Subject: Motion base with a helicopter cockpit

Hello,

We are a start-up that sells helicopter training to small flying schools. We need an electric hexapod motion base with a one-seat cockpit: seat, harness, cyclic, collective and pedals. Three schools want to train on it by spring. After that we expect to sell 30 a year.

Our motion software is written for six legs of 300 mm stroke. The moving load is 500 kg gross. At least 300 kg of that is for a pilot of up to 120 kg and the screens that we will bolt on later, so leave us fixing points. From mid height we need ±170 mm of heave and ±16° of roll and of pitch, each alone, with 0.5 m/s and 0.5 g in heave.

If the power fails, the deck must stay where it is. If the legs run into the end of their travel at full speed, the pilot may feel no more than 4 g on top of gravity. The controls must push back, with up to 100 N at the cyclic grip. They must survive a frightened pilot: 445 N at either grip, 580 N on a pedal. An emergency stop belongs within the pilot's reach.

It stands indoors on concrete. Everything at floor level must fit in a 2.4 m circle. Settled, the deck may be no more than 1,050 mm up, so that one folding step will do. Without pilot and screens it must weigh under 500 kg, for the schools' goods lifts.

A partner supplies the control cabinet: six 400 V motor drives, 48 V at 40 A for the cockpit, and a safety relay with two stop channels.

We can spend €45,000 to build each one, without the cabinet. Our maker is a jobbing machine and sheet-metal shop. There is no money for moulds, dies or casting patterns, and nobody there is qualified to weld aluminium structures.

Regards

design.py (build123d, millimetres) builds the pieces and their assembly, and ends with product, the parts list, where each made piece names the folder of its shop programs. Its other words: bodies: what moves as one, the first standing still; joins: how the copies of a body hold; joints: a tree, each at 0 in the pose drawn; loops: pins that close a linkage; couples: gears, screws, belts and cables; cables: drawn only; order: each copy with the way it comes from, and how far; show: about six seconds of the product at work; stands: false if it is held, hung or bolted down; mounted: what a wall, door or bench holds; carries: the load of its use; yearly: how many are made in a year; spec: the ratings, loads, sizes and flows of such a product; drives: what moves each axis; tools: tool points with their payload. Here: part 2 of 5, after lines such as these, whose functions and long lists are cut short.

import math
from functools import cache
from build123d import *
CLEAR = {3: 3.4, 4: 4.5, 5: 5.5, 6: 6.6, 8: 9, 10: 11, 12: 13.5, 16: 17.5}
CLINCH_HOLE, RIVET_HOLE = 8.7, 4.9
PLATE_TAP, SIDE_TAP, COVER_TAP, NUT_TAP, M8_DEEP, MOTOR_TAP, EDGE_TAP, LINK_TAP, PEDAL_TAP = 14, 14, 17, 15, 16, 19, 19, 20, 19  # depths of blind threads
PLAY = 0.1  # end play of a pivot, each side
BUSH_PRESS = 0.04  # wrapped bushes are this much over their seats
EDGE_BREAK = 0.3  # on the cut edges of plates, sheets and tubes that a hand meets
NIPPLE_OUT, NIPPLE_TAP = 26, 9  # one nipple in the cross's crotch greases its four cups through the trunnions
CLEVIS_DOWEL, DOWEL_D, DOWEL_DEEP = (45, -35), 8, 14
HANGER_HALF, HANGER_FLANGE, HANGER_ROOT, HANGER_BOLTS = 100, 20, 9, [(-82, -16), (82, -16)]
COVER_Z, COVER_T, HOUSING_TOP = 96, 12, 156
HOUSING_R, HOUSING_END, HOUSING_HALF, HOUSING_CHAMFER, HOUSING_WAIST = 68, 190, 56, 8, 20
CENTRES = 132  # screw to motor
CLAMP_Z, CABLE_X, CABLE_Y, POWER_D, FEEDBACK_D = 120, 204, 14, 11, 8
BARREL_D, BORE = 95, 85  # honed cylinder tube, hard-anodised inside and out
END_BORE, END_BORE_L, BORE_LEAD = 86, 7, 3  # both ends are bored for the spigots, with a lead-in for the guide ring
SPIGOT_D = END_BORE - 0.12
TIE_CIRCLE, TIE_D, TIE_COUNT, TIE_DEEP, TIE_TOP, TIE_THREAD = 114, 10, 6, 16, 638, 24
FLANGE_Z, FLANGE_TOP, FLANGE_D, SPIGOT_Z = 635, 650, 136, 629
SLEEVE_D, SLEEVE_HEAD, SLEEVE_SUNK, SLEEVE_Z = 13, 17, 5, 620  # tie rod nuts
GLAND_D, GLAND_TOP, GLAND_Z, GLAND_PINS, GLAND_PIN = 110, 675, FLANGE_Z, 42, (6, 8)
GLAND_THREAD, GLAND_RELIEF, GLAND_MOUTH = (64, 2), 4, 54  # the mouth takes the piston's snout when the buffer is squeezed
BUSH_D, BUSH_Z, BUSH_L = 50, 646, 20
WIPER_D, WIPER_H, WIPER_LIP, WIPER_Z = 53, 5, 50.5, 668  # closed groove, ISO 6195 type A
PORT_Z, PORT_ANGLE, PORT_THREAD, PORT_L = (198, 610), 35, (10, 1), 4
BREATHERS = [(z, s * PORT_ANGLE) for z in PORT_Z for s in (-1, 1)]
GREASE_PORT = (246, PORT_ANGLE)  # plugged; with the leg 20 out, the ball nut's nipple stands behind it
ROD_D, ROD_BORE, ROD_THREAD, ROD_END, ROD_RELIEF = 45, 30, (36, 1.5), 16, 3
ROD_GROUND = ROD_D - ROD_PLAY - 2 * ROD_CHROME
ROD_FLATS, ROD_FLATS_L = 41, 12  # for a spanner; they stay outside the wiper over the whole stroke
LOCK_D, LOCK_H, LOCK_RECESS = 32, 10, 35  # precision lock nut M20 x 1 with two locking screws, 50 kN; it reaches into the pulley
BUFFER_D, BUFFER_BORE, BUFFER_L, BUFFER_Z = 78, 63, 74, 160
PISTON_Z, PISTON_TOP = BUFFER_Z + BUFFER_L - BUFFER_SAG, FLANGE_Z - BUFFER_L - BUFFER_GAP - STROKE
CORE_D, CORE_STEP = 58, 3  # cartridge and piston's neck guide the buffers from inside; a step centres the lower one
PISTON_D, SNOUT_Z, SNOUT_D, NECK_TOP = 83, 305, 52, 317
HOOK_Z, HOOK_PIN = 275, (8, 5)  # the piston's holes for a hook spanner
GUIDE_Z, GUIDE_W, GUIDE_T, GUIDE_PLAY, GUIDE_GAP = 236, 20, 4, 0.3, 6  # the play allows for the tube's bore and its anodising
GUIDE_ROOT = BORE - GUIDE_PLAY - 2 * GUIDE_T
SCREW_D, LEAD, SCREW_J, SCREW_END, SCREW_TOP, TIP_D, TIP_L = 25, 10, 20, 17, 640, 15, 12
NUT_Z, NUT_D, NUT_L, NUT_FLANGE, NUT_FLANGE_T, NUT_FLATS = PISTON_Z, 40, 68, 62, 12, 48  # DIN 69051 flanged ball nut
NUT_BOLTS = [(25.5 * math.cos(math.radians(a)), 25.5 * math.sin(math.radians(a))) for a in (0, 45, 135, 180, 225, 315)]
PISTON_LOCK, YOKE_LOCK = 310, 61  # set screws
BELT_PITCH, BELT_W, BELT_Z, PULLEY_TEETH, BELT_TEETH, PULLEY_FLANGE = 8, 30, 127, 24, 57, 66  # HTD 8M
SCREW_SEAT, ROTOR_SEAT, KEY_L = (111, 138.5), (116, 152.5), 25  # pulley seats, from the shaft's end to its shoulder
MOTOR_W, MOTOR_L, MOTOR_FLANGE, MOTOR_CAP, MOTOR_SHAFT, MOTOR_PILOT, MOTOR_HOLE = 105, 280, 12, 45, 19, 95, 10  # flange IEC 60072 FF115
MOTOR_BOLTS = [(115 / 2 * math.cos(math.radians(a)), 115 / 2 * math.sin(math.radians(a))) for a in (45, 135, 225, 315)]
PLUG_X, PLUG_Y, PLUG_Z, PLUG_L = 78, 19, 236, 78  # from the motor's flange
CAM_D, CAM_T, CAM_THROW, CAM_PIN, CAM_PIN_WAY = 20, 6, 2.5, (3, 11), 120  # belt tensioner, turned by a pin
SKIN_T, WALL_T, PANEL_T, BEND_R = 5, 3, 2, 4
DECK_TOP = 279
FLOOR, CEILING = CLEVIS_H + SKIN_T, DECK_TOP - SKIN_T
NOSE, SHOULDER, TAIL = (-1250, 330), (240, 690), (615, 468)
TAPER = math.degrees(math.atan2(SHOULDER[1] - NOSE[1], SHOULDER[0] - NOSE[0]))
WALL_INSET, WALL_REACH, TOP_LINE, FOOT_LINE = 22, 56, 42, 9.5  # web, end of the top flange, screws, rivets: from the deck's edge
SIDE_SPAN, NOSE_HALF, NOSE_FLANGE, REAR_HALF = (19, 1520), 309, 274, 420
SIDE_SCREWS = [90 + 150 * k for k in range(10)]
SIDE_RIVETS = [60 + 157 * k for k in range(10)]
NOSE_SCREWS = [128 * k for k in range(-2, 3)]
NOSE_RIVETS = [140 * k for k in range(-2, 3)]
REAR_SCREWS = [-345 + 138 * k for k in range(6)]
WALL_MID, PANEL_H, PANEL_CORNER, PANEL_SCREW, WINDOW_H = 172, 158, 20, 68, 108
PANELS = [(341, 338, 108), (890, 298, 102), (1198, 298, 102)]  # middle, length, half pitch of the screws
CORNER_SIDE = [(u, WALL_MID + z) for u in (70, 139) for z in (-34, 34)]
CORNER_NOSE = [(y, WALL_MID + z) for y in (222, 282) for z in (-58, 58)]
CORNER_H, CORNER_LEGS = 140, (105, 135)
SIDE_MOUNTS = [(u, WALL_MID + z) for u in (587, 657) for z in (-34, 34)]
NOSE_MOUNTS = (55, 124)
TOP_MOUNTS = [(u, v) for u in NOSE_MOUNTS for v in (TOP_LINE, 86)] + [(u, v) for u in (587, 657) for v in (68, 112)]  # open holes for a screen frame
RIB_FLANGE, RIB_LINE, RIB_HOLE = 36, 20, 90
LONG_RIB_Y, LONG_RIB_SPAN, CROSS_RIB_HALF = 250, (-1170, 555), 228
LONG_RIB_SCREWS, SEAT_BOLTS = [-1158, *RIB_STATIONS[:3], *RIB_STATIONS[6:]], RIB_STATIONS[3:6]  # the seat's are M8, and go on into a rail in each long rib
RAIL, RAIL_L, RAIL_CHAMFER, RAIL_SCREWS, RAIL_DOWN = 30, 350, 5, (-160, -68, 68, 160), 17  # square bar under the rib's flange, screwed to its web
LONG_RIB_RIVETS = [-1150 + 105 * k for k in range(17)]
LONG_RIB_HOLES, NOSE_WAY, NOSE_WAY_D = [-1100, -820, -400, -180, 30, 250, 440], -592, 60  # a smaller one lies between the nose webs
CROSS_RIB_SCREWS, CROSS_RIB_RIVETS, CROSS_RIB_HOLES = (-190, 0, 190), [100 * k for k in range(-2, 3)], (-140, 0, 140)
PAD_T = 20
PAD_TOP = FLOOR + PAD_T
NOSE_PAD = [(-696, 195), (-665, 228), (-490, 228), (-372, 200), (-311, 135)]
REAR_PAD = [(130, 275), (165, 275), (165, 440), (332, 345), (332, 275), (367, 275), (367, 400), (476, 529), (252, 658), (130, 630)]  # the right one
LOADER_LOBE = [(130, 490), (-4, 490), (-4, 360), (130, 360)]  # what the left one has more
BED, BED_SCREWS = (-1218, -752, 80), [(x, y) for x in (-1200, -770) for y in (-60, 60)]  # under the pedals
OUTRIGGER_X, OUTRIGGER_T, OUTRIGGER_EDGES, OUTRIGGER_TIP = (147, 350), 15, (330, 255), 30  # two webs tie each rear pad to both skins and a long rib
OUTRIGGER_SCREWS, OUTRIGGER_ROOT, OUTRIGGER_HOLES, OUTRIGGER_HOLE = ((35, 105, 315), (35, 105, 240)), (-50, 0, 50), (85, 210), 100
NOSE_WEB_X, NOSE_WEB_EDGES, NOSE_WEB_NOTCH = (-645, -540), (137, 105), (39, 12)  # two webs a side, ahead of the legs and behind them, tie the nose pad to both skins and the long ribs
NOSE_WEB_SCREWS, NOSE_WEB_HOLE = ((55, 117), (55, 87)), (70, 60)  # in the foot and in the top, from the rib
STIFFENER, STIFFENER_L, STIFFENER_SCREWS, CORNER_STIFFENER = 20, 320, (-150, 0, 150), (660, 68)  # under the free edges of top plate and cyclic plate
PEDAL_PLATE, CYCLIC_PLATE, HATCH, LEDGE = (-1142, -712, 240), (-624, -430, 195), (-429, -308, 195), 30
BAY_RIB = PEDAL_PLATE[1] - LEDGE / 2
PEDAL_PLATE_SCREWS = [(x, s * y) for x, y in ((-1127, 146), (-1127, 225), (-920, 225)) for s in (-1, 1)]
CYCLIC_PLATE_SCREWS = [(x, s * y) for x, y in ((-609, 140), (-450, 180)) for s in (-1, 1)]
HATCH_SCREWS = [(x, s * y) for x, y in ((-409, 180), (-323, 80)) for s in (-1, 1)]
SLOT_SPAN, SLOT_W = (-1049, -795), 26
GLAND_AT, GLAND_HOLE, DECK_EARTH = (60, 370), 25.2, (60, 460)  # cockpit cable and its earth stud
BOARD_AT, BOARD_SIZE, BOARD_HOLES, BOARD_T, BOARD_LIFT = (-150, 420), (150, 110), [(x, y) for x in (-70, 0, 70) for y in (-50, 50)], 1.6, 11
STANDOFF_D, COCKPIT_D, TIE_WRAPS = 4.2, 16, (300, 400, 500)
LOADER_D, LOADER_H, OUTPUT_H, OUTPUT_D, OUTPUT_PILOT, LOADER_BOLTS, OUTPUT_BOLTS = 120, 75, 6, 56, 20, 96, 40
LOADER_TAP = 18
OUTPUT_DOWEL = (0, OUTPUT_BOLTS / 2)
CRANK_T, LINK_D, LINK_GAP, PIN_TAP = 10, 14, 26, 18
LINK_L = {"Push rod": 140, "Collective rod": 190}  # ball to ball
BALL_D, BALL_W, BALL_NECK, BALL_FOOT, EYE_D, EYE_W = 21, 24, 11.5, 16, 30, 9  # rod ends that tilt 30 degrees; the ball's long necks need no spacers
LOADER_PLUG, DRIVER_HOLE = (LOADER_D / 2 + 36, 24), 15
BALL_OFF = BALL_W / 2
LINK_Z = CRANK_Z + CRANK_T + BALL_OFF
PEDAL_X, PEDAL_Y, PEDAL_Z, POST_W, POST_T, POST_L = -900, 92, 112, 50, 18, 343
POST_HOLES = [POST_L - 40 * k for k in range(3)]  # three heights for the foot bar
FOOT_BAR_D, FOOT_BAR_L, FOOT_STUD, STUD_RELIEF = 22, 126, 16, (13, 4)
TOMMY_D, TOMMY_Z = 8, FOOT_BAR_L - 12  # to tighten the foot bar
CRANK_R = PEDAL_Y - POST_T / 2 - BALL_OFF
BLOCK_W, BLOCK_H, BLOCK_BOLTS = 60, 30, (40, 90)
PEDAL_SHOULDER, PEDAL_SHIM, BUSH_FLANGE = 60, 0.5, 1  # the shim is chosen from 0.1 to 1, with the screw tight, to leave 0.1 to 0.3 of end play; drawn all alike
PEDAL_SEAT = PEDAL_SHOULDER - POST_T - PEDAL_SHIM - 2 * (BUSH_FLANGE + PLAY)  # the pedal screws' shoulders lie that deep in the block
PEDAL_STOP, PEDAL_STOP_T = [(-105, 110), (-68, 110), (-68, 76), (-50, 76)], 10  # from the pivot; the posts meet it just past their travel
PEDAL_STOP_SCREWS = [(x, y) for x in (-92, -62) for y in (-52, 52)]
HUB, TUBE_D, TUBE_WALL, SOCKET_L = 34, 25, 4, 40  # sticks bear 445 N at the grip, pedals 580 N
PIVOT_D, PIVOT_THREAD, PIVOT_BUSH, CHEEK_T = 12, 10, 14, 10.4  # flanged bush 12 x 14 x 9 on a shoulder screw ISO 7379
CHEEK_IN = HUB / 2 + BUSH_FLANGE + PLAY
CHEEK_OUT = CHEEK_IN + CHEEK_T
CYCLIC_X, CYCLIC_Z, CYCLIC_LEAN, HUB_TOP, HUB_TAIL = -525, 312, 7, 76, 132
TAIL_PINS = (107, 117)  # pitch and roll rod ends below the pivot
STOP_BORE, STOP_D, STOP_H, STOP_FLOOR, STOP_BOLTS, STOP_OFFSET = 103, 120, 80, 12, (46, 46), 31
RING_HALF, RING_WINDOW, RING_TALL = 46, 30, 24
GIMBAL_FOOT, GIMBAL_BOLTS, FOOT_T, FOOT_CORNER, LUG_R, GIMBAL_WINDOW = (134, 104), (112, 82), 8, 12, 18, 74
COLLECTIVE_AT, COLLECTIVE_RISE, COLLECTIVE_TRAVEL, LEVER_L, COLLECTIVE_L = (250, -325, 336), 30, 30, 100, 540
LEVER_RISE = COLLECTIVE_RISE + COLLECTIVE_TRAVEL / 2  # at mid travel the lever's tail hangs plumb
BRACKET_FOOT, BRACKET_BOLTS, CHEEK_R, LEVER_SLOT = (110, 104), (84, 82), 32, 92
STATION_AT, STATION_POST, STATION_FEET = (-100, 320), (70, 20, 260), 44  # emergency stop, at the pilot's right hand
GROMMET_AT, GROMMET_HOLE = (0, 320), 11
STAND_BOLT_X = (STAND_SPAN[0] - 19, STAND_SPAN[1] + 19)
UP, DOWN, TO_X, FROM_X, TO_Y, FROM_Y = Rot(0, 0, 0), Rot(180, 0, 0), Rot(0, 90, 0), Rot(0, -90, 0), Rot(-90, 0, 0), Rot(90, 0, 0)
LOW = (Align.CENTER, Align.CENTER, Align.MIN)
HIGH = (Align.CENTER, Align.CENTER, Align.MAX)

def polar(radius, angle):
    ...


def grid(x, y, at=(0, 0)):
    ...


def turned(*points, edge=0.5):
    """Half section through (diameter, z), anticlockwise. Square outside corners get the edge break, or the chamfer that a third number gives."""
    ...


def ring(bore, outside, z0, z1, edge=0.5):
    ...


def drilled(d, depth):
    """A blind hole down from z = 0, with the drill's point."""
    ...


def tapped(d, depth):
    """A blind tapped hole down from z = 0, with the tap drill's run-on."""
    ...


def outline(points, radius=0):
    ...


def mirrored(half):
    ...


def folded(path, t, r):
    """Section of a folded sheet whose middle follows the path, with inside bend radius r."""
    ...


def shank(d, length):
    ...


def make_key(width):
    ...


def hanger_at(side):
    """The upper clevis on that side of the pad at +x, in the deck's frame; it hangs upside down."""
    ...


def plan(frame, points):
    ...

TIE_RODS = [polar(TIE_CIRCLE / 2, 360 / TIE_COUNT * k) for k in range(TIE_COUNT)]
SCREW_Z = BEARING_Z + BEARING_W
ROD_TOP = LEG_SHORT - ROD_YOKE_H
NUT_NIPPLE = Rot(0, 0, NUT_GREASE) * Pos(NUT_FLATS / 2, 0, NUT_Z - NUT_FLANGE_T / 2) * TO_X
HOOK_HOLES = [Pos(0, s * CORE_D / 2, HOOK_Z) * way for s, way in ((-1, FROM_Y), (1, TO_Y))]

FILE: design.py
def key_at(d):
    """Where the key lies in a pulley seat of that diameter: DIN 6885."""
    width, deep, (end, _) = (6, 3.5, ROTOR_SEAT) if d == MOTOR_SHAFT else (5, 3, SCREW_SEAT)
    return width, Pos(d / 2 - deep, 0, end + 1.5 + KEY_L / 2) * TO_X


def make_ball_screw():
    tip, (width, key), (end, shoulder) = SCREW_TOP + TIP_L, key_at(SCREW_END), SCREW_SEAT
    with BuildPart() as screw:
        revolve(turned((0, end), (SCREW_END, end), (SCREW_END, shoulder), (SCREW_J, shoulder), (SCREW_J, SCREW_Z), (SCREW_D, SCREW_Z), (SCREW_D, SCREW_TOP), (TIP_D, SCREW_TOP),
                       (TIP_D, tip, 0), (14.3, tip), (14.3, tip + 1.1), (TIP_D, tip + 1.1, 0), (TIP_D, tip + 4), (0, tip + 4), edge=0.3), Axis.Z)
        add(key * make_key(width), mode=Mode.SUBTRACT)
        add(Pos(0, 0, end) * DOWN * drilled(6, 14), mode=Mode.SUBTRACT)
    return screw.part


def make_ball_nut():
    with BuildPart() as nut:
        with BuildSketch(Plane.XY.offset(NUT_Z)):
            Circle(NUT_FLANGE / 2)
            Rectangle(NUT_FLANGE, NUT_FLATS, mode=Mode.INTERSECT)
        extrude(amount=-NUT_FLANGE_T)
        revolve(turned((0, NUT_Z), (NUT_D - 0.04, NUT_Z, 0), (NUT_D - 0.04, NUT_Z + NUT_L, 0.8), (0, NUT_Z + NUT_L)), Axis.Z)
        with Locations((0, 0, NUT_Z)):
            Hole(SCREW_D / 2 + 0.05)
            with Locations(*NUT_BOLTS):
                Hole(CLEAR[6] / 2)
        with Locations(NUT_NIPPLE):
            CounterBoreHole(1.5, 3, NIPPLE_TAP, depth=NUT_FLATS / 2)
    return nut.part


def make_piston():
    groove = (PISTON_D, GUIDE_Z, 0), (GUIDE_ROOT, GUIDE_Z), (GUIDE_ROOT, GUIDE_Z + GUIDE_W), (PISTON_D, GUIDE_Z + GUIDE_W, 0)
    thread, floor = ROD_THREAD[0], NECK_TOP - ROD_END
    with BuildPart() as piston:
        revolve(turned((NUT_D, PISTON_Z), (PISTON_D, PISTON_Z), *groove, (PISTON_D, PISTON_TOP), (CORE_D, PISTON_TOP), (CORE_D, SNOUT_Z, 1), (SNOUT_D, SNOUT_Z), (SNOUT_D, NECK_TOP), (thread, NECK_TOP),
                       (thread, floor, 0), (NUT_D, floor)), Axis.Z)
        with Locations(*[Pos(*p, NUT_Z) * DOWN for p in NUT_BOLTS]):
            add(tapped(6, NUT_TAP), mode=Mode.SUBTRACT)
        with Locations(Pos(0, 0, PISTON_LOCK) * TO_X):
            Cylinder(3, SNOUT_D / 2, align=LOW, mode=Mode.SUBTRACT)
        with Locations(*HOOK_HOLES):
            add(drilled(*HOOK_PIN), mode=Mode.SUBTRACT)
    return piston.part


def make_guide_shell():
    with BuildPart() as band:
        revolve(ring(GUIDE_ROOT + 0.04, BORE - GUIDE_PLAY, 0.1, GUIDE_W - 0.1, edge=0), Axis.Z)
        split(bisect_by=Plane.YZ.offset(GUIDE_GAP / 2))  # air passes between the halves
    return band.part


def make_rod():
    (thread, pitch), relief = ROD_THREAD, ROD_RELIEF
    root = thread - 1.5 * pitch
    low = [(thread, NECK_TOP - ROD_END, 1), (thread, NECK_TOP - relief, 0), (root, NECK_TOP - relief), (root, NECK_TOP), (ROD_GROUND, NECK_TOP)]
    top = [(ROD_GROUND, ROD_TOP, 1), (root, ROD_TOP), (root, ROD_TOP + relief), (thread, ROD_TOP + relief, 0), (thread, ROD_TOP + ROD_END, 1)]
    with BuildPart() as rod:
        revolve(turned((ROD_BORE, NECK_TOP - ROD_END), *low, *top, (ROD_BORE, ROD_TOP + ROD_END)), Axis.Z)
        with Locations((0, 0, ROD_TOP)), PolarLocations(ROD_FLATS / 2, 2):
            Box(ROD_D, ROD_D, ROD_FLATS_L, align=(Align.MIN, Align.CENTER, Align.MAX), mode=Mode.SUBTRACT)
    return rod.part


def make_rod_cap():
    """It closes the hollow rod and lets it breathe."""
    with BuildPart() as cap:
        revolve(turned((4, -8), (ROD_BORE + BUSH_PRESS, -8), (ROD_BORE + BUSH_PRESS, 0), (ROD_BORE + 3, 0), (ROD_BORE + 3, 1), (4, 1), edge=0.3), Axis.Z)
    return cap.part


TIP_VENT, TIP_VENTS = 3, [polar(11.2, a) for a in (0, 120, 240)]


def make_tip_sleeve():
    with BuildPart() as sleeve:
        revolve(ring(TIP_D + 0.05, ROD_BORE - 0.3, 0, TIP_L - PLAY), Axis.Z)
        with Locations(*TIP_VENTS):
            Hole(TIP_VENT / 2)
    return sleeve.part


def make_buffer():
    with BuildPart() as buffer:
        with BuildSketch():
            Circle(BUFFER_D / 2)
            Circle(BUFFER_BORE / 2, mode=Mode.SUBTRACT)
        extrude(amount=BUFFER_L)
    return buffer.part


def port_at(z, angle):
    return Rot(0, 0, angle) * Pos(BARREL_D / 2, 0, z) * TO_X


def make_barrel():
    with BuildPart() as barrel:
        revolve(turned((END_BORE, HOUSING_TOP), (BARREL_D, HOUSING_TOP), (BARREL_D, FLANGE_Z), (END_BORE, FLANGE_Z), (END_BORE, FLANGE_Z - END_BORE_L), (BORE, FLANGE_Z - END_BORE_L - BORE_LEAD),
                       (BORE, HOUSING_TOP + END_BORE_L + BORE_LEAD), (END_BORE, HOUSING_TOP + END_BORE_L)), Axis.Z)
        for d, ports in ((6, BREATHERS), (PORT_THREAD[0], [GREASE_PORT])):
            with Locations(*[port_at(*p) for p in ports]):
                Cylinder(d / 2, 10, align=HIGH, mode=Mode.SUBTRACT)
    return barrel.part


def make_tie_rod():
    with BuildPart() as rod:
        revolve(ring(0, TIE_D, HOUSING_TOP - TIE_DEEP, TIE_TOP, edge=1), Axis.Z)
    return rod.part


def make_sleeve_nut():
    seat = FLANGE_TOP - SLEEVE_SUNK
    with BuildPart() as nut:
        revolve(turned((TIE_D, SLEEVE_Z), (SLEEVE_D, SLEEVE_Z), (SLEEVE_D, seat), (SLEEVE_HEAD, seat), (SLEEVE_HEAD, FLANGE_TOP - 0.5), (0, FLANGE_TOP - 0.5), (0, TIE_TOP + 4), (TIE_D, TIE_TOP + 4), edge=0), Axis.Z)
        with BuildSketch(Plane.XY.offset(FLANGE_TOP)):
            RegularPolygon(4, 6, major_radius=False)
        extrude(amount=-5.5, mode=Mode.SUBTRACT)
    return nut.part


def make_head():
    thread, recess = GLAND_THREAD[0], BUFFER_D + 0.5
    with BuildPart() as head:
        revolve(turned((thread, FLANGE_Z), (recess, FLANGE_Z), (recess, SPIGOT_Z), (SPIGOT_D, SPIGOT_Z), (SPIGOT_D, FLANGE_Z), (FLANGE_D, FLANGE_Z), (FLANGE_D, FLANGE_TOP), (thread, FLANGE_TOP)), Axis.Z)
        with Locations(*[(*p, FLANGE_TOP) for p in TIE_RODS]):
            CounterBoreHole(CLEAR[12] / 2, (SLEEVE_HEAD + 1) / 2, SLEEVE_SUNK)
    return head.part


def make_gland():
    (thread, pitch), relief = GLAND_THREAD, GLAND_RELIEF
    root = thread - 1.5 * pitch
    groove = (WIPER_LIP, GLAND_TOP), (WIPER_LIP, WIPER_Z + WIPER_H, 0), (WIPER_D, WIPER_Z + WIPER_H), (WIPER_D, WIPER_Z), (ROD_D + 2, WIPER_Z, 0)
    with BuildPart() as gland:
        revolve(turned((GLAND_MOUTH, GLAND_Z), (thread, GLAND_Z, 1.5), (thread, FLANGE_TOP - relief, 0), (root, FLANGE_TOP - relief), (root, FLANGE_TOP), (GLAND_D, FLANGE_TOP), (GLAND_D, GLAND_TOP, 0),
                       *groove, (ROD_D + 2, BUSH_Z + BUSH_L), (BUSH_D, BUSH_Z + BUSH_L), (BUSH_D, BUSH_Z), (GLAND_MOUTH, BUSH_Z)), Axis.Z)
        fillet(gland.edges().filter_by(GeomType.CIRCLE).group_by(Axis.Z)[-1].sort_by(SortBy.RADIUS)[-1], 8)
        with Locations((0, 0, GLAND_TOP)), PolarLocations(GLAND_PINS, 2):
            add(drilled(*GLAND_PIN), mode=Mode.SUBTRACT)  # for a pin spanner
    return gland.part


def make_rod_bush():
    with BuildPart() as bush:
        revolve(ring(ROD_D + 0.08, BUSH_D + BUSH_PRESS, 0, BUSH_L), Axis.Z)
    return bush.part


def make_wiper():
    # Drawn as fitted: free, its lip is 1 under the rod and its back 0.3 over the seat
    with BuildPart() as wiper:
        revolve(turned((ROD_D + 2, 0), (WIPER_D, 0), (WIPER_D, WIPER_H), (WIPER_LIP, WIPER_H), (WIPER_LIP, WIPER_H + 1.5),
                       (ROD_D + 1, WIPER_H + 3), (ROD_GROUND, WIPER_H + 3), (ROD_GROUND, WIPER_H + 2), (ROD_D + 2, WIPER_H - 1), edge=0), Axis.Z)
    return wiper.part


def small_fitting(length, flats, *head):
    with BuildPart() as fitting:
        revolve(turned(*shank(6, length), (6, 0), (6, 3), *head, edge=0), Axis.Z)
        with BuildSketch():
            RegularPolygon(flats / 2, 6, major_radius=False)
        extrude(amount=3)
        add(Pos(0, 0, -length) * DOWN * drilled(3, length), mode=Mode.SUBTRACT)
    return fitting.part


def make_breather():
    return small_fitting(PORT_L, 9, (8, 3), (8, 6), (5, 8), (0, 8))


def make_grease_nipple():
    return small_fitting(5.5, 7, (4, 5), (4, 6), (6.5, 7.5), (6.5, 8.5), (4, 10.5), (0, 10.5))


def make_funnel_nipple():
    return small_fitting(5.5, 7, (6, 4.5), (5, 4.5), (2, 3.2), (0, 3.2))


def motor_section(width, groove):
    """Square with its corners drawn in over the flange screws."""
    with BuildSketch() as section:
        Rectangle(width, width)
        chamfer(section.vertices(), 20)
        if groove:
            with Locations(*MOTOR_BOLTS):
                Circle(groove, mode=Mode.SUBTRACT)
    return section.sketch


def make_motor():
    cap = MOTOR_L - MOTOR_CAP
    with BuildPart() as motor:
        with BuildSketch():
            RectangleRounded(MOTOR_W, MOTOR_W, 10)
        extrude(amount=MOTOR_FLANGE)
        Cylinder(MOTOR_PILOT / 2, 3, align=HIGH)
        extrude(motor_section(MOTOR_W - 2, 11), cap - 1, dir=(0, 0, 1))
        Cylinder(42, MOTOR_L - 4, align=LOW)
        with BuildSketch(Plane.XY.offset(cap)):  # brake and encoder cap
            RegularPolygon(MOTOR_W / 2 - 3, 8, major_radius=False, rotation=22.5)
            fillet(vertices(), 14)
        extrude(amount=MOTOR_CAP)
        chamfer(motor.edges().group_by(Axis.Z)[-1], 4)
        with Locations(*MOTOR_BOLTS):
            Cylinder(MOTOR_HOLE / 2, MOTOR_FLANGE, align=LOW, mode=Mode.SUBTRACT)
        with Locations((0, -PLUG_Y), (0, PLUG_Y)):  # angled M23 sockets
            with Locations((MOTOR_W / 2 - 3, 0, PLUG_Z + 22)):
                Box(8, 27, 27)
                with Locations(TO_X):
                    Cylinder(11, PLUG_X - MOTOR_W / 2 + 3, align=LOW)
            with Locations((PLUG_X, 0, PLUG_Z)):
                Cylinder(13, 36, align=LOW)
                Cylinder(11.5, 12, align=HIGH)
        revolve(turned((0, -3), (25.1, -3), (25.1, 20), (60, 20), (60, cap - 28), (29, cap - 28), (29, cap + 1), (0, cap + 1), edge=0), Axis.Z, mode=Mode.SUBTRACT)
    return motor.part


def make_rotor():
    top, (width, key), (end, shoulder) = HOUSING_TOP + MOTOR_L - MOTOR_CAP, key_at(MOTOR_SHAFT), ROTOR_SEAT
    with BuildPart() as rotor:
        revolve(turned((0, end), (MOTOR_SHAFT, end), (MOTOR_SHAFT, shoulder), (25, shoulder), (25, HOUSING_TOP + 22), (56, HOUSING_TOP + 22), (56, top - 30), (25, top - 30), (25, top - 1), (0, top - 1), edge=0.3), Axis.Z)
        add(key * make_key(width), mode=Mode.SUBTRACT)
        add(Pos(0, 0, end) * DOWN * drilled(6, 14), mode=Mode.SUBTRACT)
    return rotor.part


def make_motor_plug():
    with BuildPart() as plug:
        revolve(turned((0, -PLUG_L), (16, -PLUG_L), (22, 12 - PLUG_L), (22, -52), (25, -52), (25, -24), (23, -24), (23, -21), (27, -21), (27, 0), (23, 0), (23, -13), (0, -13), edge=0), Axis.Z)
    return plug.part


def make_cable_tie():
    """Round a tie rod and the cockpit cable beside it."""
    apart = (TIE_D + COCKPIT_D) / 2
    lean = math.degrees(math.acos((TIE_D - COCKPIT_D) / 2 / apart))
    with BuildPart() as band:
        with BuildSketch():
            for t, mode in ((1.3, Mode.ADD), (0, Mode.SUBTRACT)):
                (x0, y0), (x1, y1) = polar(TIE_D / 2 + t, lean), polar(COCKPIT_D / 2 + t, lean)
                with BuildLine():
                    ThreePointArc((x0, y0), (-TIE_D / 2 - t, 0), (x0, -y0))
                    Line((x0, -y0), (apart + x1, -y1))
                    ThreePointArc((apart + x1, -y1), (apart + COCKPIT_D / 2 + t, 0), (apart + x1, y1))
                    Line((apart + x1, y1), (x0, y0))
                make_face(mode=mode)
        extrude(amount=4.8)
    return band.part


def make_cable_clamp():
    with BuildPart() as clamp:
        with BuildSketch():
            with Locations((CABLE_X, 0)):
                RectangleRounded(2 * (CABLE_X - HOUSING_END), 54, 4)
            with Locations((CABLE_X, CABLE_Y)):
                Circle(POWER_D / 2, mode=Mode.SUBTRACT)
            with Locations((CABLE_X, -CABLE_Y)):
                Circle(FEEDBACK_D / 2, mode=Mode.SUBTRACT)
        extrude(amount=9, both=True)
        with Locations(Pos(CABLE_X, 0, 0) * TO_X):
            Cylinder(CLEAR[6] / 2, 40, mode=Mode.SUBTRACT)
            with Locations((0, 0, 6)):
                Cylinder(5.5, 10, align=LOW, mode=Mode.SUBTRACT)
    return clamp.part


PULLEY_R = PULLEY_TEETH * BELT_PITCH / (2 * math.pi)
BELT_LAND, BELT_BACK = 0.69, 1.55


def make_pulley(bore, seat):
    (width, _), (end, shoulder), face = key_at(bore), seat, BELT_W + 2
    low = BELT_Z - face / 2
    with BuildPart() as pulley:
        with BuildSketch(Plane.XY.offset(low)):
            Circle(PULLEY_R - BELT_LAND)
            with PolarLocations(PULLEY_R - BELT_LAND + 0.5, PULLEY_TEETH, start_angle=180 / PULLEY_TEETH):
                Polygon((0, -3), (0, 3), (-4.1, 1.7), (-4.1, -1.7), align=None, mode=Mode.SUBTRACT)
        extrude(amount=face)
        with Locations((0, 0, low - 1.5), (0, 0, low + face)):
            Cylinder(PULLEY_FLANGE / 2, 1.5, align=LOW)
        with Locations((0, 0, shoulder)):  # the hub ends at the shaft's shoulder: the screw's is sunk to take the lock nut
            Cylinder(16, shoulder - low, align=HIGH)
            Cylinder(LOCK_RECESS / 2, LOCK_H, align=LOW, mode=Mode.SUBTRACT)
        with Locations(Pos(0, 0, low - 1.5) * DOWN):
            CounterBoreHole(bore / 2 + 0.01, 13, end - 0.5 - low + 1.5, depth=60)
        Box(bore / 2 + width / 2, width, 3 * shoulder, align=(Align.MIN, Align.CENTER, Align.CENTER), mode=Mode.SUBTRACT)
    return pulley.part


def along_belt(s, out):
    """The point s along the pitch line from the top of the screw's pulley, and out from it."""
    r, turn = PULLEY_R + out, math.pi * PULLEY_R
    side, s = (1, s) if s < CENTRES + turn else (-1, s - CENTRES - turn)
    x, y = (s, r) if s < CENTRES else (CENTRES + r * math.sin((s - CENTRES) / PULLEY_R), r * math.cos((s - CENTRES) / PULLEY_R))
    return CENTRES / 2 + side * (x - CENTRES / 2), side * y


def make_belt():
    tooth = [(-2.6, 0), (-1.4, 3.3), (1.4, 3.3), (2.6, 0)]
    with BuildPart() as belt:
        with BuildSketch():
            with Locations((CENTRES / 2, 0)):
                SlotCenterToCenter(CENTRES, 2 * (PULLEY_R + BELT_BACK))
            Polygon(*[along_belt((k + 0.5) * BELT_PITCH + s, 0.04 - BELT_LAND - deep) for k in range(BELT_TEETH) for s, deep in tooth][::-1], align=None, mode=Mode.SUBTRACT)
        extrude(amount=BELT_W / 2, both=True)
    return belt.part


CAM_HOLE = Rot(0, 0, CAM_PIN_WAY) * Pos(CAM_D / 2, 0, CAM_T / 2) * TO_X


def make_belt_eccentric():
    with BuildPart() as cam:
        revolve(ring(0, CAM_D, 0, CAM_T), Axis.Z)
        with Locations((0, -CAM_THROW)):
            Hole(CLEAR[6] / 2)
        add(CAM_HOLE * drilled(*CAM_PIN), mode=Mode.SUBTRACT)
    return cam.part


# ================================================================ deck
# A wall's frame has x along the deck's edge and y inward, but outward on the right wall; a rib's has x along its row of screws.
LEFT_AT, RIGHT_AT = Pos(NOSE[0], -NOSE[1]) * Rot(0, 0, -TAPER), Pos(*NOSE) * Rot(0, 0, TAPER)
NOSE_AT, REAR_AT = Pos(NOSE[0], 0) * Rot(0, 0, -90), Pos(TAIL[0], 0) * Rot(0, 0, 90)
LONG_RIBS = [Pos(0, s * LONG_RIB_Y) for s in (-1, 1)]
SEAT_RIBS = [Pos(x, 0) * Rot(0, 0, 90) for x in STAND_BOLT_X]
BAY_RIB_AT = Pos(BAY_RIB, 0) * Rot(0, 0, -90)
RIGHT_PAD_AT, NOSE_PAD_AT, LEFT_PAD_AT = PADS = [Rot(0, 0, a) for a in (60, 180, 300)]
PAD_BOLTS = [p for s in (-1, 1) for p in plan(hanger_at(s), HANGER_BOLTS)]
PAD_DOWELS = [p for s in (-1, 1) for p in plan(hanger_at(s), [CLEVIS_DOWEL])]
OUTRIGGER_H = CEILING - PAD_TOP
# An outrigger's frame has x outward from the long rib. The front ones stand on their short edge, the rear ones on their long edge.
OUTRIGGERS = [(Pos(x, s * (LONG_RIB_Y + RIB_LINE), PAD_TOP + OUTRIGGER_H / 2) * Rot(0, 0, 90 * s), rear) for s in (-1, 1) for rear, x in enumerate(OUTRIGGER_X)]
# A nose web's frame has x inward from the long rib's web. The rails lie on the line of the ribs' screws.
NOSE_WEBS = [Pos(x, s * (LONG_RIB_Y + RIB_LINE - WALL_T), PAD_TOP + OUTRIGGER_H / 2) * Rot(0, 0, -90 * s) for s in (-1, 1) for x in NOSE_WEB_X]
RAIL_AT = Pos(SEAT_BOLTS[1], 0, CEILING - WALL_T)
CORNER_STIFFENERS = [Rot(0, 0, 60 * s) * Pos(CORNER_STIFFENER[0], -s * CORNER_STIFFENER[1]) * Rot(0, 0, 90) for s in (-1, 1)]
CYCLIC_STIFFENER = Pos(CYCLIC_PLATE[1] - STIFFENER / 2, 0) * Rot(0, 0, 90)
PEDAL_STOPS = [Pos(PEDAL_X, 0) * Rot(0, 0, a) for a in (0, 180)]
PANEL_SCREWS = [p for middle, _, half in PANELS for p in grid(2 * half, 2 * PANEL_SCREW, (middle, WALL_MID))]


def row(stations, y=0):
    return [(x, y) for x in stations]


def both_sides(points):
    return plan(LEFT_AT, points) + plan(RIGHT_AT, [(u, -v) for u, v in points])


def on_frames(frames, points):
    return [p for frame in frames for p in plan(frame, points)]


TOP_SCREWS = (both_sides(row(SIDE_SCREWS, TOP_LINE)) + plan(NOSE_AT, row(NOSE_SCREWS, TOP_LINE)) + plan(REAR_AT, row(REAR_SCREWS, TOP_LINE))
              + on_frames(LONG_RIBS, row(LONG_RIB_SCREWS)))
STAND_SCREWS, BAY_SCREWS = on_frames(SEAT_RIBS, row(CROSS_RIB_SCREWS)), plan(BAY_RIB_AT, row(CROSS_RIB_SCREWS))
CORNER_SCREWS, SEAM_SCREWS = on_frames(CORNER_STIFFENERS, row(STIFFENER_SCREWS)), plan(CYCLIC_STIFFENER, row(STIFFENER_SCREWS))
OUTRIGGER_TOPS = [p for frame, rear in OUTRIGGERS for p in plan(frame, row(OUTRIGGER_SCREWS[rear]))]
OUTRIGGER_FEET = [p for frame, rear in OUTRIGGERS for p in plan(frame, row(OUTRIGGER_SCREWS[not rear]))]
NOSE_WEB_FEET, NOSE_WEB_TOPS = [on_frames(NOSE_WEBS, row(stations)) for stations in NOSE_WEB_SCREWS]
CYCLIC_WEB_SCREWS = [(x, y) for x, y in NOSE_WEB_TOPS if x > CYCLIC_PLATE[0] and abs(y) < CYCLIC_PLATE[2]]  # these go through the cyclic plate too
SEAT_SCREWS = on_frames(LONG_RIBS, row(SEAT_BOLTS))
POST_SCREWS = plan(Pos(STATION_AT), row((-STATION_FEET / 2, STATION_FEET / 2)))
BOARD_SCREWS = plan(Pos(BOARD_AT), BOARD_HOLES)

TOP_NUTS = PEDAL_PLATE_SCREWS + CYCLIC_PLATE_SCREWS + HATCH_SCREWS + grid(*BRACKET_BOLTS, COLLECTIVE_AT)
WALL_RIVETS = both_sides(row(SIDE_RIVETS, FOOT_LINE)) + plan(NOSE_AT, row(NOSE_RIVETS, FOOT_LINE)) + plan(REAR_AT, row(REAR_SCREWS, FOOT_LINE))
RIB_RIVETS = on_frames(LONG_RIBS, row(LONG_RIB_RIVETS)) + on_frames([*SEAT_RIBS, BAY_RIB_AT], row(CROSS_RIB_RIVETS))

# Each push rod runs from a ball on a lever to a ball on the crank of a loading unit.
GIMBAL_AT = Pos(CYCLIC_X, 0, CYCLIC_Z)
HUB_AT = GIMBAL_AT * Rot(0, -CYCLIC_LEAN, 0)
LEVER_DOWN = Rot(0, COLLECTIVE_RISE - LEVER_RISE, 0)
LEVER_AT, LEVER_TAIL = Pos(COLLECTIVE_AT) * LEVER_DOWN, COLLECTIVE_AT[2] - LINK_Z
POSTS = [Pos(PEDAL_X, s * PEDAL_Y, PEDAL_Z) for s in (-1, 1)]
LEVER_PINS = {"pitch": HUB_AT * Pos(0, -HUB / 2, -TAIL_PINS[0]) * FROM_Y, "roll": HUB_AT * Pos(HUB / 2, 0, -TAIL_PINS[1]) * TO_X,
              "collective": LEVER_AT * Pos(0, -HUB / 2, -LEVER_TAIL) * FROM_Y,
              "left pedal": POSTS[0] * Pos(0, POST_T / 2, LINK_Z - PEDAL_Z) * TO_Y, "right pedal": POSTS[1] * Pos(0, -POST_T / 2, LINK_Z - PEDAL_Z) * FROM_Y}
LINK_WAYS = {"pitch": -6, "roll": 90, "collective": 183, "left pedal": 180, "right pedal": 180}
LINK_RODS = {link: "Collective rod" if link == "collective" else "Push rod" for link in LINK_WAYS}


def link_ends(link):
    """The ball on the lever and the ball on the crank."""
    ball = (LEVER_PINS[link] * Pos(0, 0, BALL_OFF)).position
    x, y = polar(math.sqrt(LINK_L[LINK_RODS[link]] ** 2 - (LINK_Z - ball.Z) ** 2), LINK_WAYS[link])
    return ball, Vector(ball.X + x, ball.Y + y, LINK_Z)


def loader_at(link, angle):
    """The loading unit whose crank stands at that angle to the link; at mid travel the two are about square."""
    ball = link_ends(link)[1]
    return Pos(ball.X, ball.Y, PAD_TOP) * Rot(0, 0, LINK_WAYS[link] + angle) * Pos(-CRANK_R, 0, 0)


LOADERS = {"pitch": loader_at("pitch", 90), "roll": loader_at("roll", 90), "collective": loader_at("collective", -122), "pedal": loader_at("right pedal", -90)}
LOADER_HOLES = [polar(LOADER_BOLTS / 2, a) for a in (45, 135, 225, 315)]
LOADER_DOWELS = [polar(LOADER_BOLTS / 2, a) for a in (0, 180)]
OUTPUT_HOLES = [polar(OUTPUT_BOLTS / 2, a) for a in (45, 135, 225, 315)]
BLOCK_SCREWS, CUP_SCREWS = grid(*BLOCK_BOLTS, (PEDAL_X, 0)), grid(*STOP_BOLTS, (CYCLIC_X + STOP_OFFSET, 0))


def holes(*rows):
    """A sketch of round holes: (diameter, places), ..."""
    return Sketch([Pos(*p) * Face(Wire.make_circle(d / 2)) for d, spots in rows for p in spots])


def window(x0, x1, half, ledge=0, corner=12):
    with BuildSketch() as shape, Locations(((x0 + x1) / 2, 0)):
        RectangleRounded(x1 - x0 - 2 * ledge, 2 * (half - ledge), corner)
    return shape.sketch


def make_bottom_plate():
    with BuildPart() as plate:
        with BuildSketch():
            add(outline(mirrored([NOSE, SHOULDER, TAIL]), 2))
            add(holes((RIVET_HOLE, WALL_RIVETS + RIB_RIVETS), (CLEAR[16], on_frames(PADS, PAD_BOLTS)),
                      (CLEAR[8], on_frames(PADS, PAD_DOWELS) + on_frames(LOADERS.values(), LOADER_HOLES) + NOSE_WEB_FEET + BED_SCREWS + OUTRIGGER_FEET),
                      (CLEAR[6], [DECK_EARTH]), (STANDOFF_D, BOARD_SCREWS), (GLAND_HOLE, [GLAND_AT])), mode=Mode.SUBTRACT)
        extrude(amount=SKIN_T)
    return plate.part


def make_top_plate():
    with BuildPart() as plate:
        with BuildSketch():
            add(outline(mirrored([NOSE, SHOULDER, TAIL]), 2))
            for lid in (PEDAL_PLATE, (CYCLIC_PLATE[0], *HATCH[1:])):
                add(window(*lid, LEDGE), mode=Mode.SUBTRACT)
            with Locations(COLLECTIVE_AT[:2]):
                RectangleRounded(LEVER_SLOT, 2 * CHEEK_OUT, 6, mode=Mode.SUBTRACT)
            add(holes((CLEAR[6], TOP_SCREWS + STAND_SCREWS + BAY_SCREWS + CORNER_SCREWS), (CLEAR[8], both_sides(TOP_MOUNTS) + OUTRIGGER_TOPS + NOSE_WEB_TOPS + SEAT_SCREWS + POST_SCREWS),
                      (CLINCH_HOLE, TOP_NUTS), (GROMMET_HOLE, [GROMMET_AT])), mode=Mode.SUBTRACT)
        extrude(amount=SKIN_T)
    return plate.part


def deck_profile(span, foot, web, reach, rivets, screws, lines):
    """A folded wall or rib between floor and ceiling: y of the foot's edge, of the web's outside and of the top flange's edge; rivets below, clinch nuts above."""
    low, high, middle = FLOOR + WALL_T / 2, CEILING - WALL_T / 2, web + WALL_T / 2
    with BuildPart() as profile:
        extrude(Plane.YZ.offset(span[0]) * folded([(foot, low), (middle, low), (middle, high), (reach, high)], WALL_T, BEND_R), span[1] - span[0], dir=(1, 0, 0))
        extrude(Pos(0, 0, FLOOR) * holes((RIVET_HOLE, row(rivets, lines[0]))), WALL_T, mode=Mode.SUBTRACT)
        extrude(Pos(0, 0, CEILING) * holes((CLINCH_HOLE, row(screws, lines[1]))), -WALL_T, mode=Mode.SUBTRACT)
    return profile.part


def wall(span, rivets, screws):
    return deck_profile(span, 0, WALL_INSET, WALL_REACH, rivets, screws, (FOOT_LINE, TOP_LINE))


def cut_edges(sheet, t=WALL_T):
    """The edges of a folded sheet's outline and windows, on both its faces."""
    rims = sheet.faces().filter_by(lambda f: 2 * f.area / f.outer_wire().length < t and not any(e.is_closed for e in f.edges()))
    edges = [e for rim in rims for e in rim.edges()]
    return [e for e in edges if edges.count(e) == 1]


WALL_FACE = Plane.XZ.offset(-WALL_INSET)


def make_left_wall(deburred=True):
    with BuildPart() as side:
        add(wall(SIDE_SPAN, SIDE_RIVETS, SIDE_SCREWS))
        with BuildSketch(WALL_FACE):
            for middle, length, _ in PANELS:
                with Locations((middle, WALL_MID)):
                    RectangleRounded(length - 40, WINDOW_H, 12)
            add(holes((CLINCH_HOLE, PANEL_SCREWS), (RIVET_HOLE, CORNER_SIDE), (CLEAR[8], SIDE_MOUNTS)))
        extrude(amount=-WALL_T, mode=Mode.SUBTRACT)
        extrude(Pos(0, 0, CEILING) * holes((CLEAR[8], row(NOSE_MOUNTS, TOP_LINE))), -WALL_T, mode=Mode.SUBTRACT)
        if deburred:
            open_holes = side.edges().filter_by(lambda e: e.is_closed and abs(2 * e.radius - CLEAR[8]) < 0.01)
            chamfer([*cut_edges(side), *open_holes], EDGE_BREAK)
    return side.part


def make_right_wall(deburred=True):
    with BuildPart() as side:
        add(mirror(make_left_wall(deburred), Plane.XZ, mode=Mode.PRIVATE))
    return side.part


def make_nose_wall(deburred=True):
    with BuildPart() as nose:
        add(wall((-NOSE_HALF, NOSE_HALF), NOSE_RIVETS, NOSE_SCREWS))
        with Locations(*[(s * (NOSE_FLANGE + 30), WALL_REACH / 2, CEILING) for s in (-1, 1)]):  # room for the side walls' flanges
            Box(60, WALL_REACH, WALL_T + BEND_R + 3, align=HIGH, mode=Mode.SUBTRACT)
        extrude(WALL_FACE * holes((RIVET_HOLE, [(s * y, z) for y, z in CORNER_NOSE for s in (-1, 1)])), -WALL_T, mode=Mode.SUBTRACT)
        if deburred:
            chamfer(cut_edges(nose), EDGE_BREAK)
    return nose.part


def make_rear_wall(deburred=True):
    with BuildPart() as rear:
        add(wall((-REAR_HALF, REAR_HALF), REAR_SCREWS, REAR_SCREWS))
        if deburred:
            chamfer(cut_edges(rear), EDGE_BREAK)
    return rear.part


def rib(span, rivets, screws, openings):
    with BuildPart() as channel:
        add(deck_profile(span, RIB_FLANGE - RIB_LINE, -RIB_LINE, RIB_FLANGE - RIB_LINE, rivets, screws, (0, 0)))
        extrude(Plane.XZ.offset(RIB_LINE) * holes((RIB_HOLE, row(openings, WALL_MID))), -WALL_T, mode=Mode.SUBTRACT)  # ways for cables
    return channel.part


def make_long_rib():
    with BuildPart() as channel:
        add(rib(LONG_RIB_SPAN, LONG_RIB_RIVETS, LONG_RIB_SCREWS, LONG_RIB_HOLES))
        roots = [(x, PAD_TOP + OUTRIGGER_H / 2 + z) for x in OUTRIGGER_X + NOSE_WEB_X for z in OUTRIGGER_ROOT]
        rail = row([SEAT_BOLTS[1] + x for x in RAIL_SCREWS], CEILING - WALL_T - RAIL_DOWN)
        extrude(Plane.XZ.offset(RIB_LINE) * holes((CLEAR[8], roots + rail), (NOSE_WAY_D, [(NOSE_WAY, WALL_MID)])), -WALL_T, mode=Mode.SUBTRACT)
        extrude(Pos(0, 0, CEILING) * holes((CLEAR[8], row(SEAT_BOLTS))), -WALL_T, mode=Mode.SUBTRACT)
    return channel.part


def make_right_long_rib():
    with BuildPart() as channel:
        add(mirror(make_long_rib(), Plane.XZ, mode=Mode.PRIVATE))
    return channel.part


def make_cross_rib():
    return rib((-CROSS_RIB_HALF, CROSS_RIB_HALF), CROSS_RIB_RIVETS, CROSS_RIB_SCREWS, CROSS_RIB_HOLES)


def make_corner_angle():
    """In the left nose corner, about the walls' middle height; turned over, it fits the right one."""
    inset = WALL_INSET + 1.5 * WALL_T
    corner = (LEFT_AT * Pos(inset / math.tan(math.radians(45 + TAPER / 2)), inset)).position
    path = [(corner.X, corner.Y + CORNER_LEGS[0]), (corner.X, corner.Y), tuple(corner + Vector(polar(CORNER_LEGS[1], -TAPER)))[:2]]
    with BuildPart() as angle:
        extrude(folded(path, WALL_T, BEND_R), CORNER_H / 2, both=True)
        for frame, spots in ((NOSE_AT, CORNER_NOSE), (LEFT_AT, CORNER_SIDE)):
            with Locations(*[frame * Pos(u, inset, z - WALL_MID) * TO_Y for u, z in spots]):
                Cylinder(RIVET_HOLE / 2, 2 * WALL_T, mode=Mode.SUBTRACT)
    return angle.part


def pad_holes(joints=(), loaders=(), tapped_m8=(), clear_m8=()):
    """The holes of a thick plate, by diameter: for clevises, for loading units and for other screws."""
    units = [LOADERS[name] for name in loaders]
    return {"tapped": {16: on_frames(joints, PAD_BOLTS), 8: list(tapped_m8)},
            "reamed": {DOWEL_D: on_frames(joints, PAD_DOWELS), 6: on_frames(units, LOADER_DOWELS)},
            "drilled": {CLEAR[8]: on_frames(units, LOADER_HOLES) + list(clear_m8)}}


PAD_LOADERS = {"Left joint pad": ["collective"], "Nose joint pad": ["pitch", "roll"], "Pedal bed": ["pedal"]}
PAD_HOLES = {"Joint pad": pad_holes([RIGHT_PAD_AT], clear_m8=[p for p in OUTRIGGER_FEET if p[1] > 0]),
             "Left joint pad": pad_holes([LEFT_PAD_AT], PAD_LOADERS["Left joint pad"], clear_m8=[p for p in OUTRIGGER_FEET if p[1] < 0]),
             "Nose joint pad": pad_holes([NOSE_PAD_AT], PAD_LOADERS["Nose joint pad"], CUP_SCREWS, NOSE_WEB_FEET),
             "Pedal bed": pad_holes(loaders=PAD_LOADERS["Pedal bed"], tapped_m8=BED_SCREWS + BLOCK_SCREWS)}


def thick_plate(piece, shape):
    with BuildPart() as pad:
        extrude(shape, PAD_T, dir=(0, 0, 1))
        extrude(holes(*[sized for kind in PAD_HOLES[piece].values() for sized in kind.items()]), PAD_T, mode=Mode.SUBTRACT)
    return pad.part


def make_joint_pad():
    return thick_plate("Joint pad", outline(REAR_PAD, 10))


def make_left_joint_pad():
    return thick_plate("Left joint pad", outline([(x, -y) for x, y in REAR_PAD + LOADER_LOBE], 10))


def make_nose_joint_pad():
    return thick_plate("Nose joint pad", outline(mirrored(NOSE_PAD), 10))


def make_pedal_bed():
    return thick_plate("Pedal bed", window(*BED))


OUTRIGGER_TAPS = [*[Pos(x, 0, OUTRIGGER_H / 2) for x in OUTRIGGER_SCREWS[0]], *[Pos(x, 0, -OUTRIGGER_H / 2) * DOWN for x in OUTRIGGER_SCREWS[1]], *[Pos(0, 0, z) * FROM_X for z in OUTRIGGER_ROOT]]


def make_outrigger():
    (long, short), half = OUTRIGGER_EDGES, OUTRIGGER_H / 2
    with BuildPart() as web:
        with BuildSketch(Plane.XZ):
            add(outline([(0, -half), (short, -half), (long, half - OUTRIGGER_TIP), (long, half), (0, half)], 4))
            add(holes((OUTRIGGER_HOLE, row(OUTRIGGER_HOLES))), mode=Mode.SUBTRACT)
        extrude(amount=OUTRIGGER_T / 2, both=True)
        with Locations(*OUTRIGGER_TAPS):
            add(tapped(8, EDGE_TAP), mode=Mode.SUBTRACT)
    return web.part


NOSE_WEB_TAPS = [*[Pos(x, 0, -OUTRIGGER_H / 2) * DOWN for x in NOSE_WEB_SCREWS[0]], *[Pos(x, 0, OUTRIGGER_H / 2) for x in NOSE_WEB_SCREWS[1]], *[Pos(0, 0, z) * FROM_X for z in OUTRIGGER_ROOT]]


def make_nose_web():
    """Its notch passes under the long rib's flange."""
    (foot, top), (wide, deep), (at, d), half = NOSE_WEB_EDGES, NOSE_WEB_NOTCH, NOSE_WEB_HOLE, OUTRIGGER_H / 2
    with BuildPart() as web:
        with BuildSketch(Plane.XZ):
            add(outline([(0, -half), (foot, -half), (foot, OUTRIGGER_TIP - half), (top, half), (wide, half), (wide, half - deep), (0, half - deep)], 4))
            add(holes((d, [(at, 0)])), mode=Mode.SUBTRACT)
        extrude(amount=OUTRIGGER_T / 2, both=True)
        with Locations(*NOSE_WEB_TAPS):
            add(tapped(8, EDGE_TAP), mode=Mode.SUBTRACT)
    return web.part


RAIL_BACK = WALL_T - RIB_LINE
RAIL_BOLTS, RAIL_TAPS = row([x - SEAT_BOLTS[1] for x in SEAT_BOLTS]), [Pos(x, RAIL_BACK, -RAIL_DOWN) * FROM_Y for x in RAIL_SCREWS]


def make_seat_rail():
    """It takes the pull of the seat's screws to the long rib's web; its chamfer clears the rib's bend."""
    with BuildPart() as rail:
        with Locations((0, RAIL_BACK, 0)):
            Box(RAIL_L, RAIL, RAIL, align=(Align.CENTER, Align.MIN, Align.MAX))
        chamfer(rail.edges().filter_by(Axis.X).group_by(Axis.Z)[-1].sort_by(Axis.Y)[0], RAIL_CHAMFER)
        with Locations(*RAIL_BOLTS):
            Hole(4)
        with Locations(*RAIL_TAPS):
            add(tapped(8, EDGE_TAP), mode=Mode.SUBTRACT)
    return rail.part


def make_stiffener():
    with BuildPart() as bar:
        Box(STIFFENER_L, STIFFENER, STIFFENER, align=HIGH)
        with Locations(*row(STIFFENER_SCREWS)):
            Hole(3)
    return bar.part


def access_panel(length, half):
    with BuildPart() as panel:
        with BuildSketch():
            RectangleRounded(length, PANEL_H, PANEL_CORNER)
            add(holes((CLEAR[6], grid(2 * half, 2 * PANEL_SCREW))), mode=Mode.SUBTRACT)
        extrude(amount=PANEL_T)
    return panel.part


def make_long_panel():
    return access_panel(*PANELS[0][1:])


def make_short_panel():
    return access_panel(*PANELS[1][1:])


def make_pedal_plate():
    with BuildPart() as plate:
        with BuildSketch():
            add(window(*PEDAL_PLATE, corner=4))
            with Locations(*[(sum(SLOT_SPAN) / 2, s * PEDAL_Y) for s in (-1, 1)]):
                SlotOverall(SLOT_SPAN[1] - SLOT_SPAN[0], SLOT_W, mode=Mode.SUBTRACT)
            add(holes((CLEAR[6], PEDAL_PLATE_SCREWS + BAY_SCREWS + on_frames(PEDAL_STOPS, PEDAL_STOP_SCREWS))), mode=Mode.SUBTRACT)
        extrude(amount=SKIN_T)
    return plate.part


def make_pedal_stop():
    with BuildPart() as stop:
        with BuildSketch():
            add(outline(mirrored(PEDAL_STOP), 4))
            add(holes((6, PEDAL_STOP_SCREWS)), mode=Mode.SUBTRACT)
        extrude(amount=PEDAL_STOP_T)
    return stop.part


def gimbal_window():
    with BuildSketch() as shape:
        RectangleRounded(2 * (RING_HALF + BUSH_FLANGE + PLAY), GIMBAL_WINDOW, 6)
    return shape.sketch


def make_cyclic_plate():
    with BuildPart() as plate:
        with BuildSketch():
            add(window(*CYCLIC_PLATE, corner=4))
            add(Pos(CYCLIC_X, 0) * gimbal_window(), mode=Mode.SUBTRACT)
            add(holes((CLEAR[6], CYCLIC_PLATE_SCREWS + SEAM_SCREWS), (CLEAR[8], CYCLIC_WEB_SCREWS), (CLINCH_HOLE, grid(*GIMBAL_BOLTS, (CYCLIC_X, 0))), (DRIVER_HOLE, [tuple(link_ends("roll")[1])[:2]])), mode=Mode.SUBTRACT)
        extrude(amount=SKIN_T)
    return plate.part


def make_linkage_hatch():
    """Through its opening a hand guides the stick's two rods onto their cranks."""
    with BuildPart() as plate:
        with BuildSketch():
            add(window(*HATCH, corner=4))
            add(holes((CLEAR[6], HATCH_SCREWS)), mode=Mode.SUBTRACT)
        extrude(amount=SKIN_T)
    return plate.part


def make_interface_board():
    with BuildPart() as board:
        with BuildSketch():
            Rectangle(*BOARD_SIZE)
            add(holes((3.2, BOARD_HOLES)), mode=Mode.SUBTRACT)
        extrude(amount=BOARD_T)
    return board.part


def make_cable_gland():
    with BuildPart() as gland:
        revolve(turned((18, -13), (25, -13), (25, 0), (28, 0), (28, 24), (22, 30), (COCKPIT_D, 30), (COCKPIT_D, 22), (18, 20), edge=0), Axis.Z)  # its seal drawn down on the cable
        with BuildSketch():
            RegularPolygon(15, 6, major_radius=False)
            Circle(9, mode=Mode.SUBTRACT)
        extrude(amount=7)
    return gland.part


# ================================================================ controls
def make_loader_case():
    with BuildPart() as case:
        revolve(turned((0, 0), (LOADER_D, 0), (LOADER_D, 44), (LOADER_D - 8, 44), (LOADER_D - 8, 50), (LOADER_D - 16, 50), (LOADER_D - 16, LOADER_H), (OUTPUT_D + 0.1, LOADER_H),
                       (OUTPUT_D + 0.1, LOADER_H - 8), (OUTPUT_D + 12.1, LOADER_H - 8), (OUTPUT_D + 12.1, LOADER_H - 24), (0, LOADER_H - 24), edge=1), Axis.Z)
        with Locations(*[Pos(*p) * DOWN for p in LOADER_HOLES]):
            add(drilled(8, LOADER_TAP), mode=Mode.SUBTRACT)
        with Locations(*[Pos(*p) * DOWN for p in LOADER_DOWELS]):
            add(drilled(6, 11), mode=Mode.SUBTRACT)
        with Locations(Pos(0, *LOADER_PLUG) * TO_Y):  # M17 hybrid plug: 48 V 14 A and CAN
            Cylinder(10.5, 40, align=HIGH)
    return case.part


def make_loader_output():
    face = LOADER_H + OUTPUT_H
    with BuildPart() as output:
        revolve(turned((0, LOADER_H - 23.9), (OUTPUT_D + 12, LOADER_H - 23.9), (OUTPUT_D + 12, LOADER_H - 8.1), (OUTPUT_D, LOADER_H - 8.1), (OUTPUT_D, face),
                       (OUTPUT_PILOT - 0.05, face), (OUTPUT_PILOT - 0.05, face + 5), (0, face + 5)), Axis.Z)
        with Locations(*[(*p, face) for p in OUTPUT_HOLES]):
            add(drilled(6, 13), mode=Mode.SUBTRACT)
        add(Pos(*OUTPUT_DOWEL, face) * drilled(6, 11), mode=Mode.SUBTRACT)
    return output.part


def crank_outline(*arms):
    hub, tip = OUTPUT_D / 2 + 2, 12
    lean = math.degrees(math.acos((hub - tip) / CRANK_R))
    with BuildSketch() as shape:
        Circle(hub)
        for angle in arms:
            with Locations(Rot(0, 0, angle)):
                x, y = polar(tip, lean)
                Polygon(*mirrored([polar(hub, lean), (CRANK_R + x, y)]), align=None)
                with Locations((CRANK_R, 0)):
                    Circle(tip)
    return shape.sketch


def crank(*arms):
    with BuildPart() as arm:
        extrude(crank_outline(*arms), CRANK_T, dir=(0, 0, 1))
        extrude(holes((OUTPUT_PILOT, [(0, 0)]), (CLEAR[6], OUTPUT_HOLES), (6, [OUTPUT_DOWEL]), (8, [polar(CRANK_R, a) for a in arms])), CRANK_T, mode=Mode.SUBTRACT)
    return arm.part


def make_crank():
    return crank(0)


def make_pedal_rocker():
    return crank(0, 180)


def tapped_rod(piece):
    length = LINK_L[piece] - 2 * LINK_GAP
    with BuildPart() as rod:
        revolve(ring(0, LINK_D, 0, length), Axis.Z)
        with Locations(DOWN, Pos(0, 0, length)):
            add(tapped(8, LINK_TAP), mode=Mode.SUBTRACT)
    return rod.part


def make_push_rod():
    return tapped_rod("Push rod")


def make_collective_rod():
    return tapped_rod("Collective rod")


def make_rod_end():
    with BuildPart() as body:
        with Locations(FROM_Y):
            Cylinder(EYE_D / 2, EYE_W)
        chamfer(body.edges().filter_by(GeomType.CIRCLE), 1.2)
        revolve(turned(*shank(8, 42), (8, -19), (8.8, -16), (8.8, -13), (0, -13), edge=0), Axis.Z)
        Sphere(BALL_D / 2 + 0.03, mode=Mode.SUBTRACT)
    return body.part


def make_rod_end_ball():
    with BuildPart() as ball:
        Sphere(BALL_D / 2)
        neck = [(BALL_NECK, BALL_OFF - 3), (BALL_FOOT, BALL_OFF - 1.5), (BALL_FOOT, BALL_OFF), (0, BALL_OFF)]
        revolve(turned(*[(d, -z) for d, z in neck[::-1]], *neck, edge=0), Axis.Z)
        Hole(4.02)
    return ball.part


BLOCK_HALF = PEDAL_Y - POST_T / 2 - BUSH_FLANGE - PLAY


def make_pedal_block():
    with BuildPart() as block:
        Box(BLOCK_W, 2 * BLOCK_HALF, BLOCK_H, align=LOW)
        with Locations(Pos(0, BLOCK_HALF, PEDAL_Z - PAD_TOP) * TO_Y, Pos(0, -BLOCK_HALF, PEDAL_Z - PAD_TOP) * FROM_Y):
            Cylinder(PIVOT_D / 2, PEDAL_SEAT, align=HIGH, mode=Mode.SUBTRACT)
            add(Pos(0, 0, -PEDAL_SEAT) * tapped(PIVOT_THREAD, PEDAL_TAP), mode=Mode.SUBTRACT)
        with Locations(*grid(*BLOCK_BOLTS)):
            Hole(CLEAR[8] / 2)
    return block.part


def make_pedal_post():
    with BuildPart() as post:
        with BuildSketch(Plane.XZ):
            with Locations((0, POST_L / 2)):
                SlotCenterToCenter(POST_L, POST_W, rotation=90)
            add(holes((PIVOT_BUSH, [(0, 0)]), (8, [(0, LINK_Z - PEDAL_Z)]), (FOOT_STUD, [(0, z) for z in POST_HOLES])), mode=Mode.SUBTRACT)
        extrude(amount=POST_T / 2, both=True)
    return post.part


def make_foot_bar():
    stud, (root, relief) = POST_T - 1, STUD_RELIEF
    with BuildPart() as bar:
        revolve(turned((0, -stud), (FOOT_STUD, -stud, 1.5), (FOOT_STUD, -relief, 0), (root, -relief), (root, 0), (FOOT_BAR_D, 0), (FOOT_BAR_D, FOOT_BAR_L, 2), (0, FOOT_BAR_L)), Axis.Z)
        with Locations(Pos(0, 0, TOMMY_Z) * TO_Y):
            Hole(TOMMY_D / 2)
    return bar.part


def cheek_outline(radius, height):
    with BuildSketch() as shape:
        Circle(radius)
        Rectangle(2 * radius, height, align=(Align.CENTER, Align.MAX))
    return shape.sketch


def clevis_block(foot, bolts, radius, height, inner):
    """A foot with two cheeks across y, bored for pivot bushes at the origin."""
    with BuildPart() as block:
        with BuildSketch(Plane.XY.offset(-height)):
            RectangleRounded(*foot, FOOT_CORNER)
            add(holes((CLEAR[6], grid(*bolts))), mode=Mode.SUBTRACT)
        extrude(amount=FOOT_T)
        with BuildSketch(Plane.XZ.offset(inner), Plane.XZ.offset(-inner - CHEEK_T)):
            add(cheek_outline(radius, height))
            Circle(PIVOT_BUSH / 2, mode=Mode.SUBTRACT)
        extrude(amount=CHEEK_T)
    return block.part


GIMBAL_H, BRACKET_H = CYCLIC_Z - DECK_TOP - SKIN_T, COLLECTIVE_AT[2] - DECK_TOP


def make_gimbal_base():
    with BuildPart() as base:
        add(clevis_block(GIMBAL_FOOT[::-1], GIMBAL_BOLTS[::-1], LUG_R, GIMBAL_H, RING_HALF + BUSH_FLANGE + PLAY), rotation=(0, 0, 90))
        extrude(gimbal_window(), GIMBAL_H, dir=(0, 0, -1), mode=Mode.SUBTRACT)
    return base.part


def ring_window():
    with BuildSketch() as shape:
        RectangleRounded(2 * RING_WINDOW, 2 * CHEEK_IN, 4.5)
    return shape.sketch


def make_gimbal_ring():
    with BuildPart() as frame:
        with BuildSketch():
            RectangleRounded(2 * RING_HALF, 2 * CHEEK_OUT, 8)
            add(ring_window(), mode=Mode.SUBTRACT)
        extrude(amount=RING_TALL / 2, both=True)
        with Locations(TO_Y):
            Cylinder(PIVOT_BUSH / 2, 2 * CHEEK_OUT, mode=Mode.SUBTRACT)
        with Locations(TO_X):
            Cylinder(PIVOT_THREAD / 2, 2 * RING_HALF, mode=Mode.SUBTRACT)
    return frame.part


WIRE_WAY, WIRE_DEEP, WIRE_EXIT = 10, 16, 8
PINCH_OUT, PINCH_L, PINCH_SCREWS = 29, 31, [(21, 0, -8), (21, 0, -23)]  # two screws draw the slit socket onto the tube
SLIT_W, SLIT_SAW, SLIT_END, CROSS_PIN, CROSS_PIN_UP = 2, 63, (42, -36), 6, 10  # a spring pin, that far from the tube's end, clocks it
LEVER_END = Rot(0, LEVER_RISE - 90, 0) * Pos(0, 0, LEVER_L)
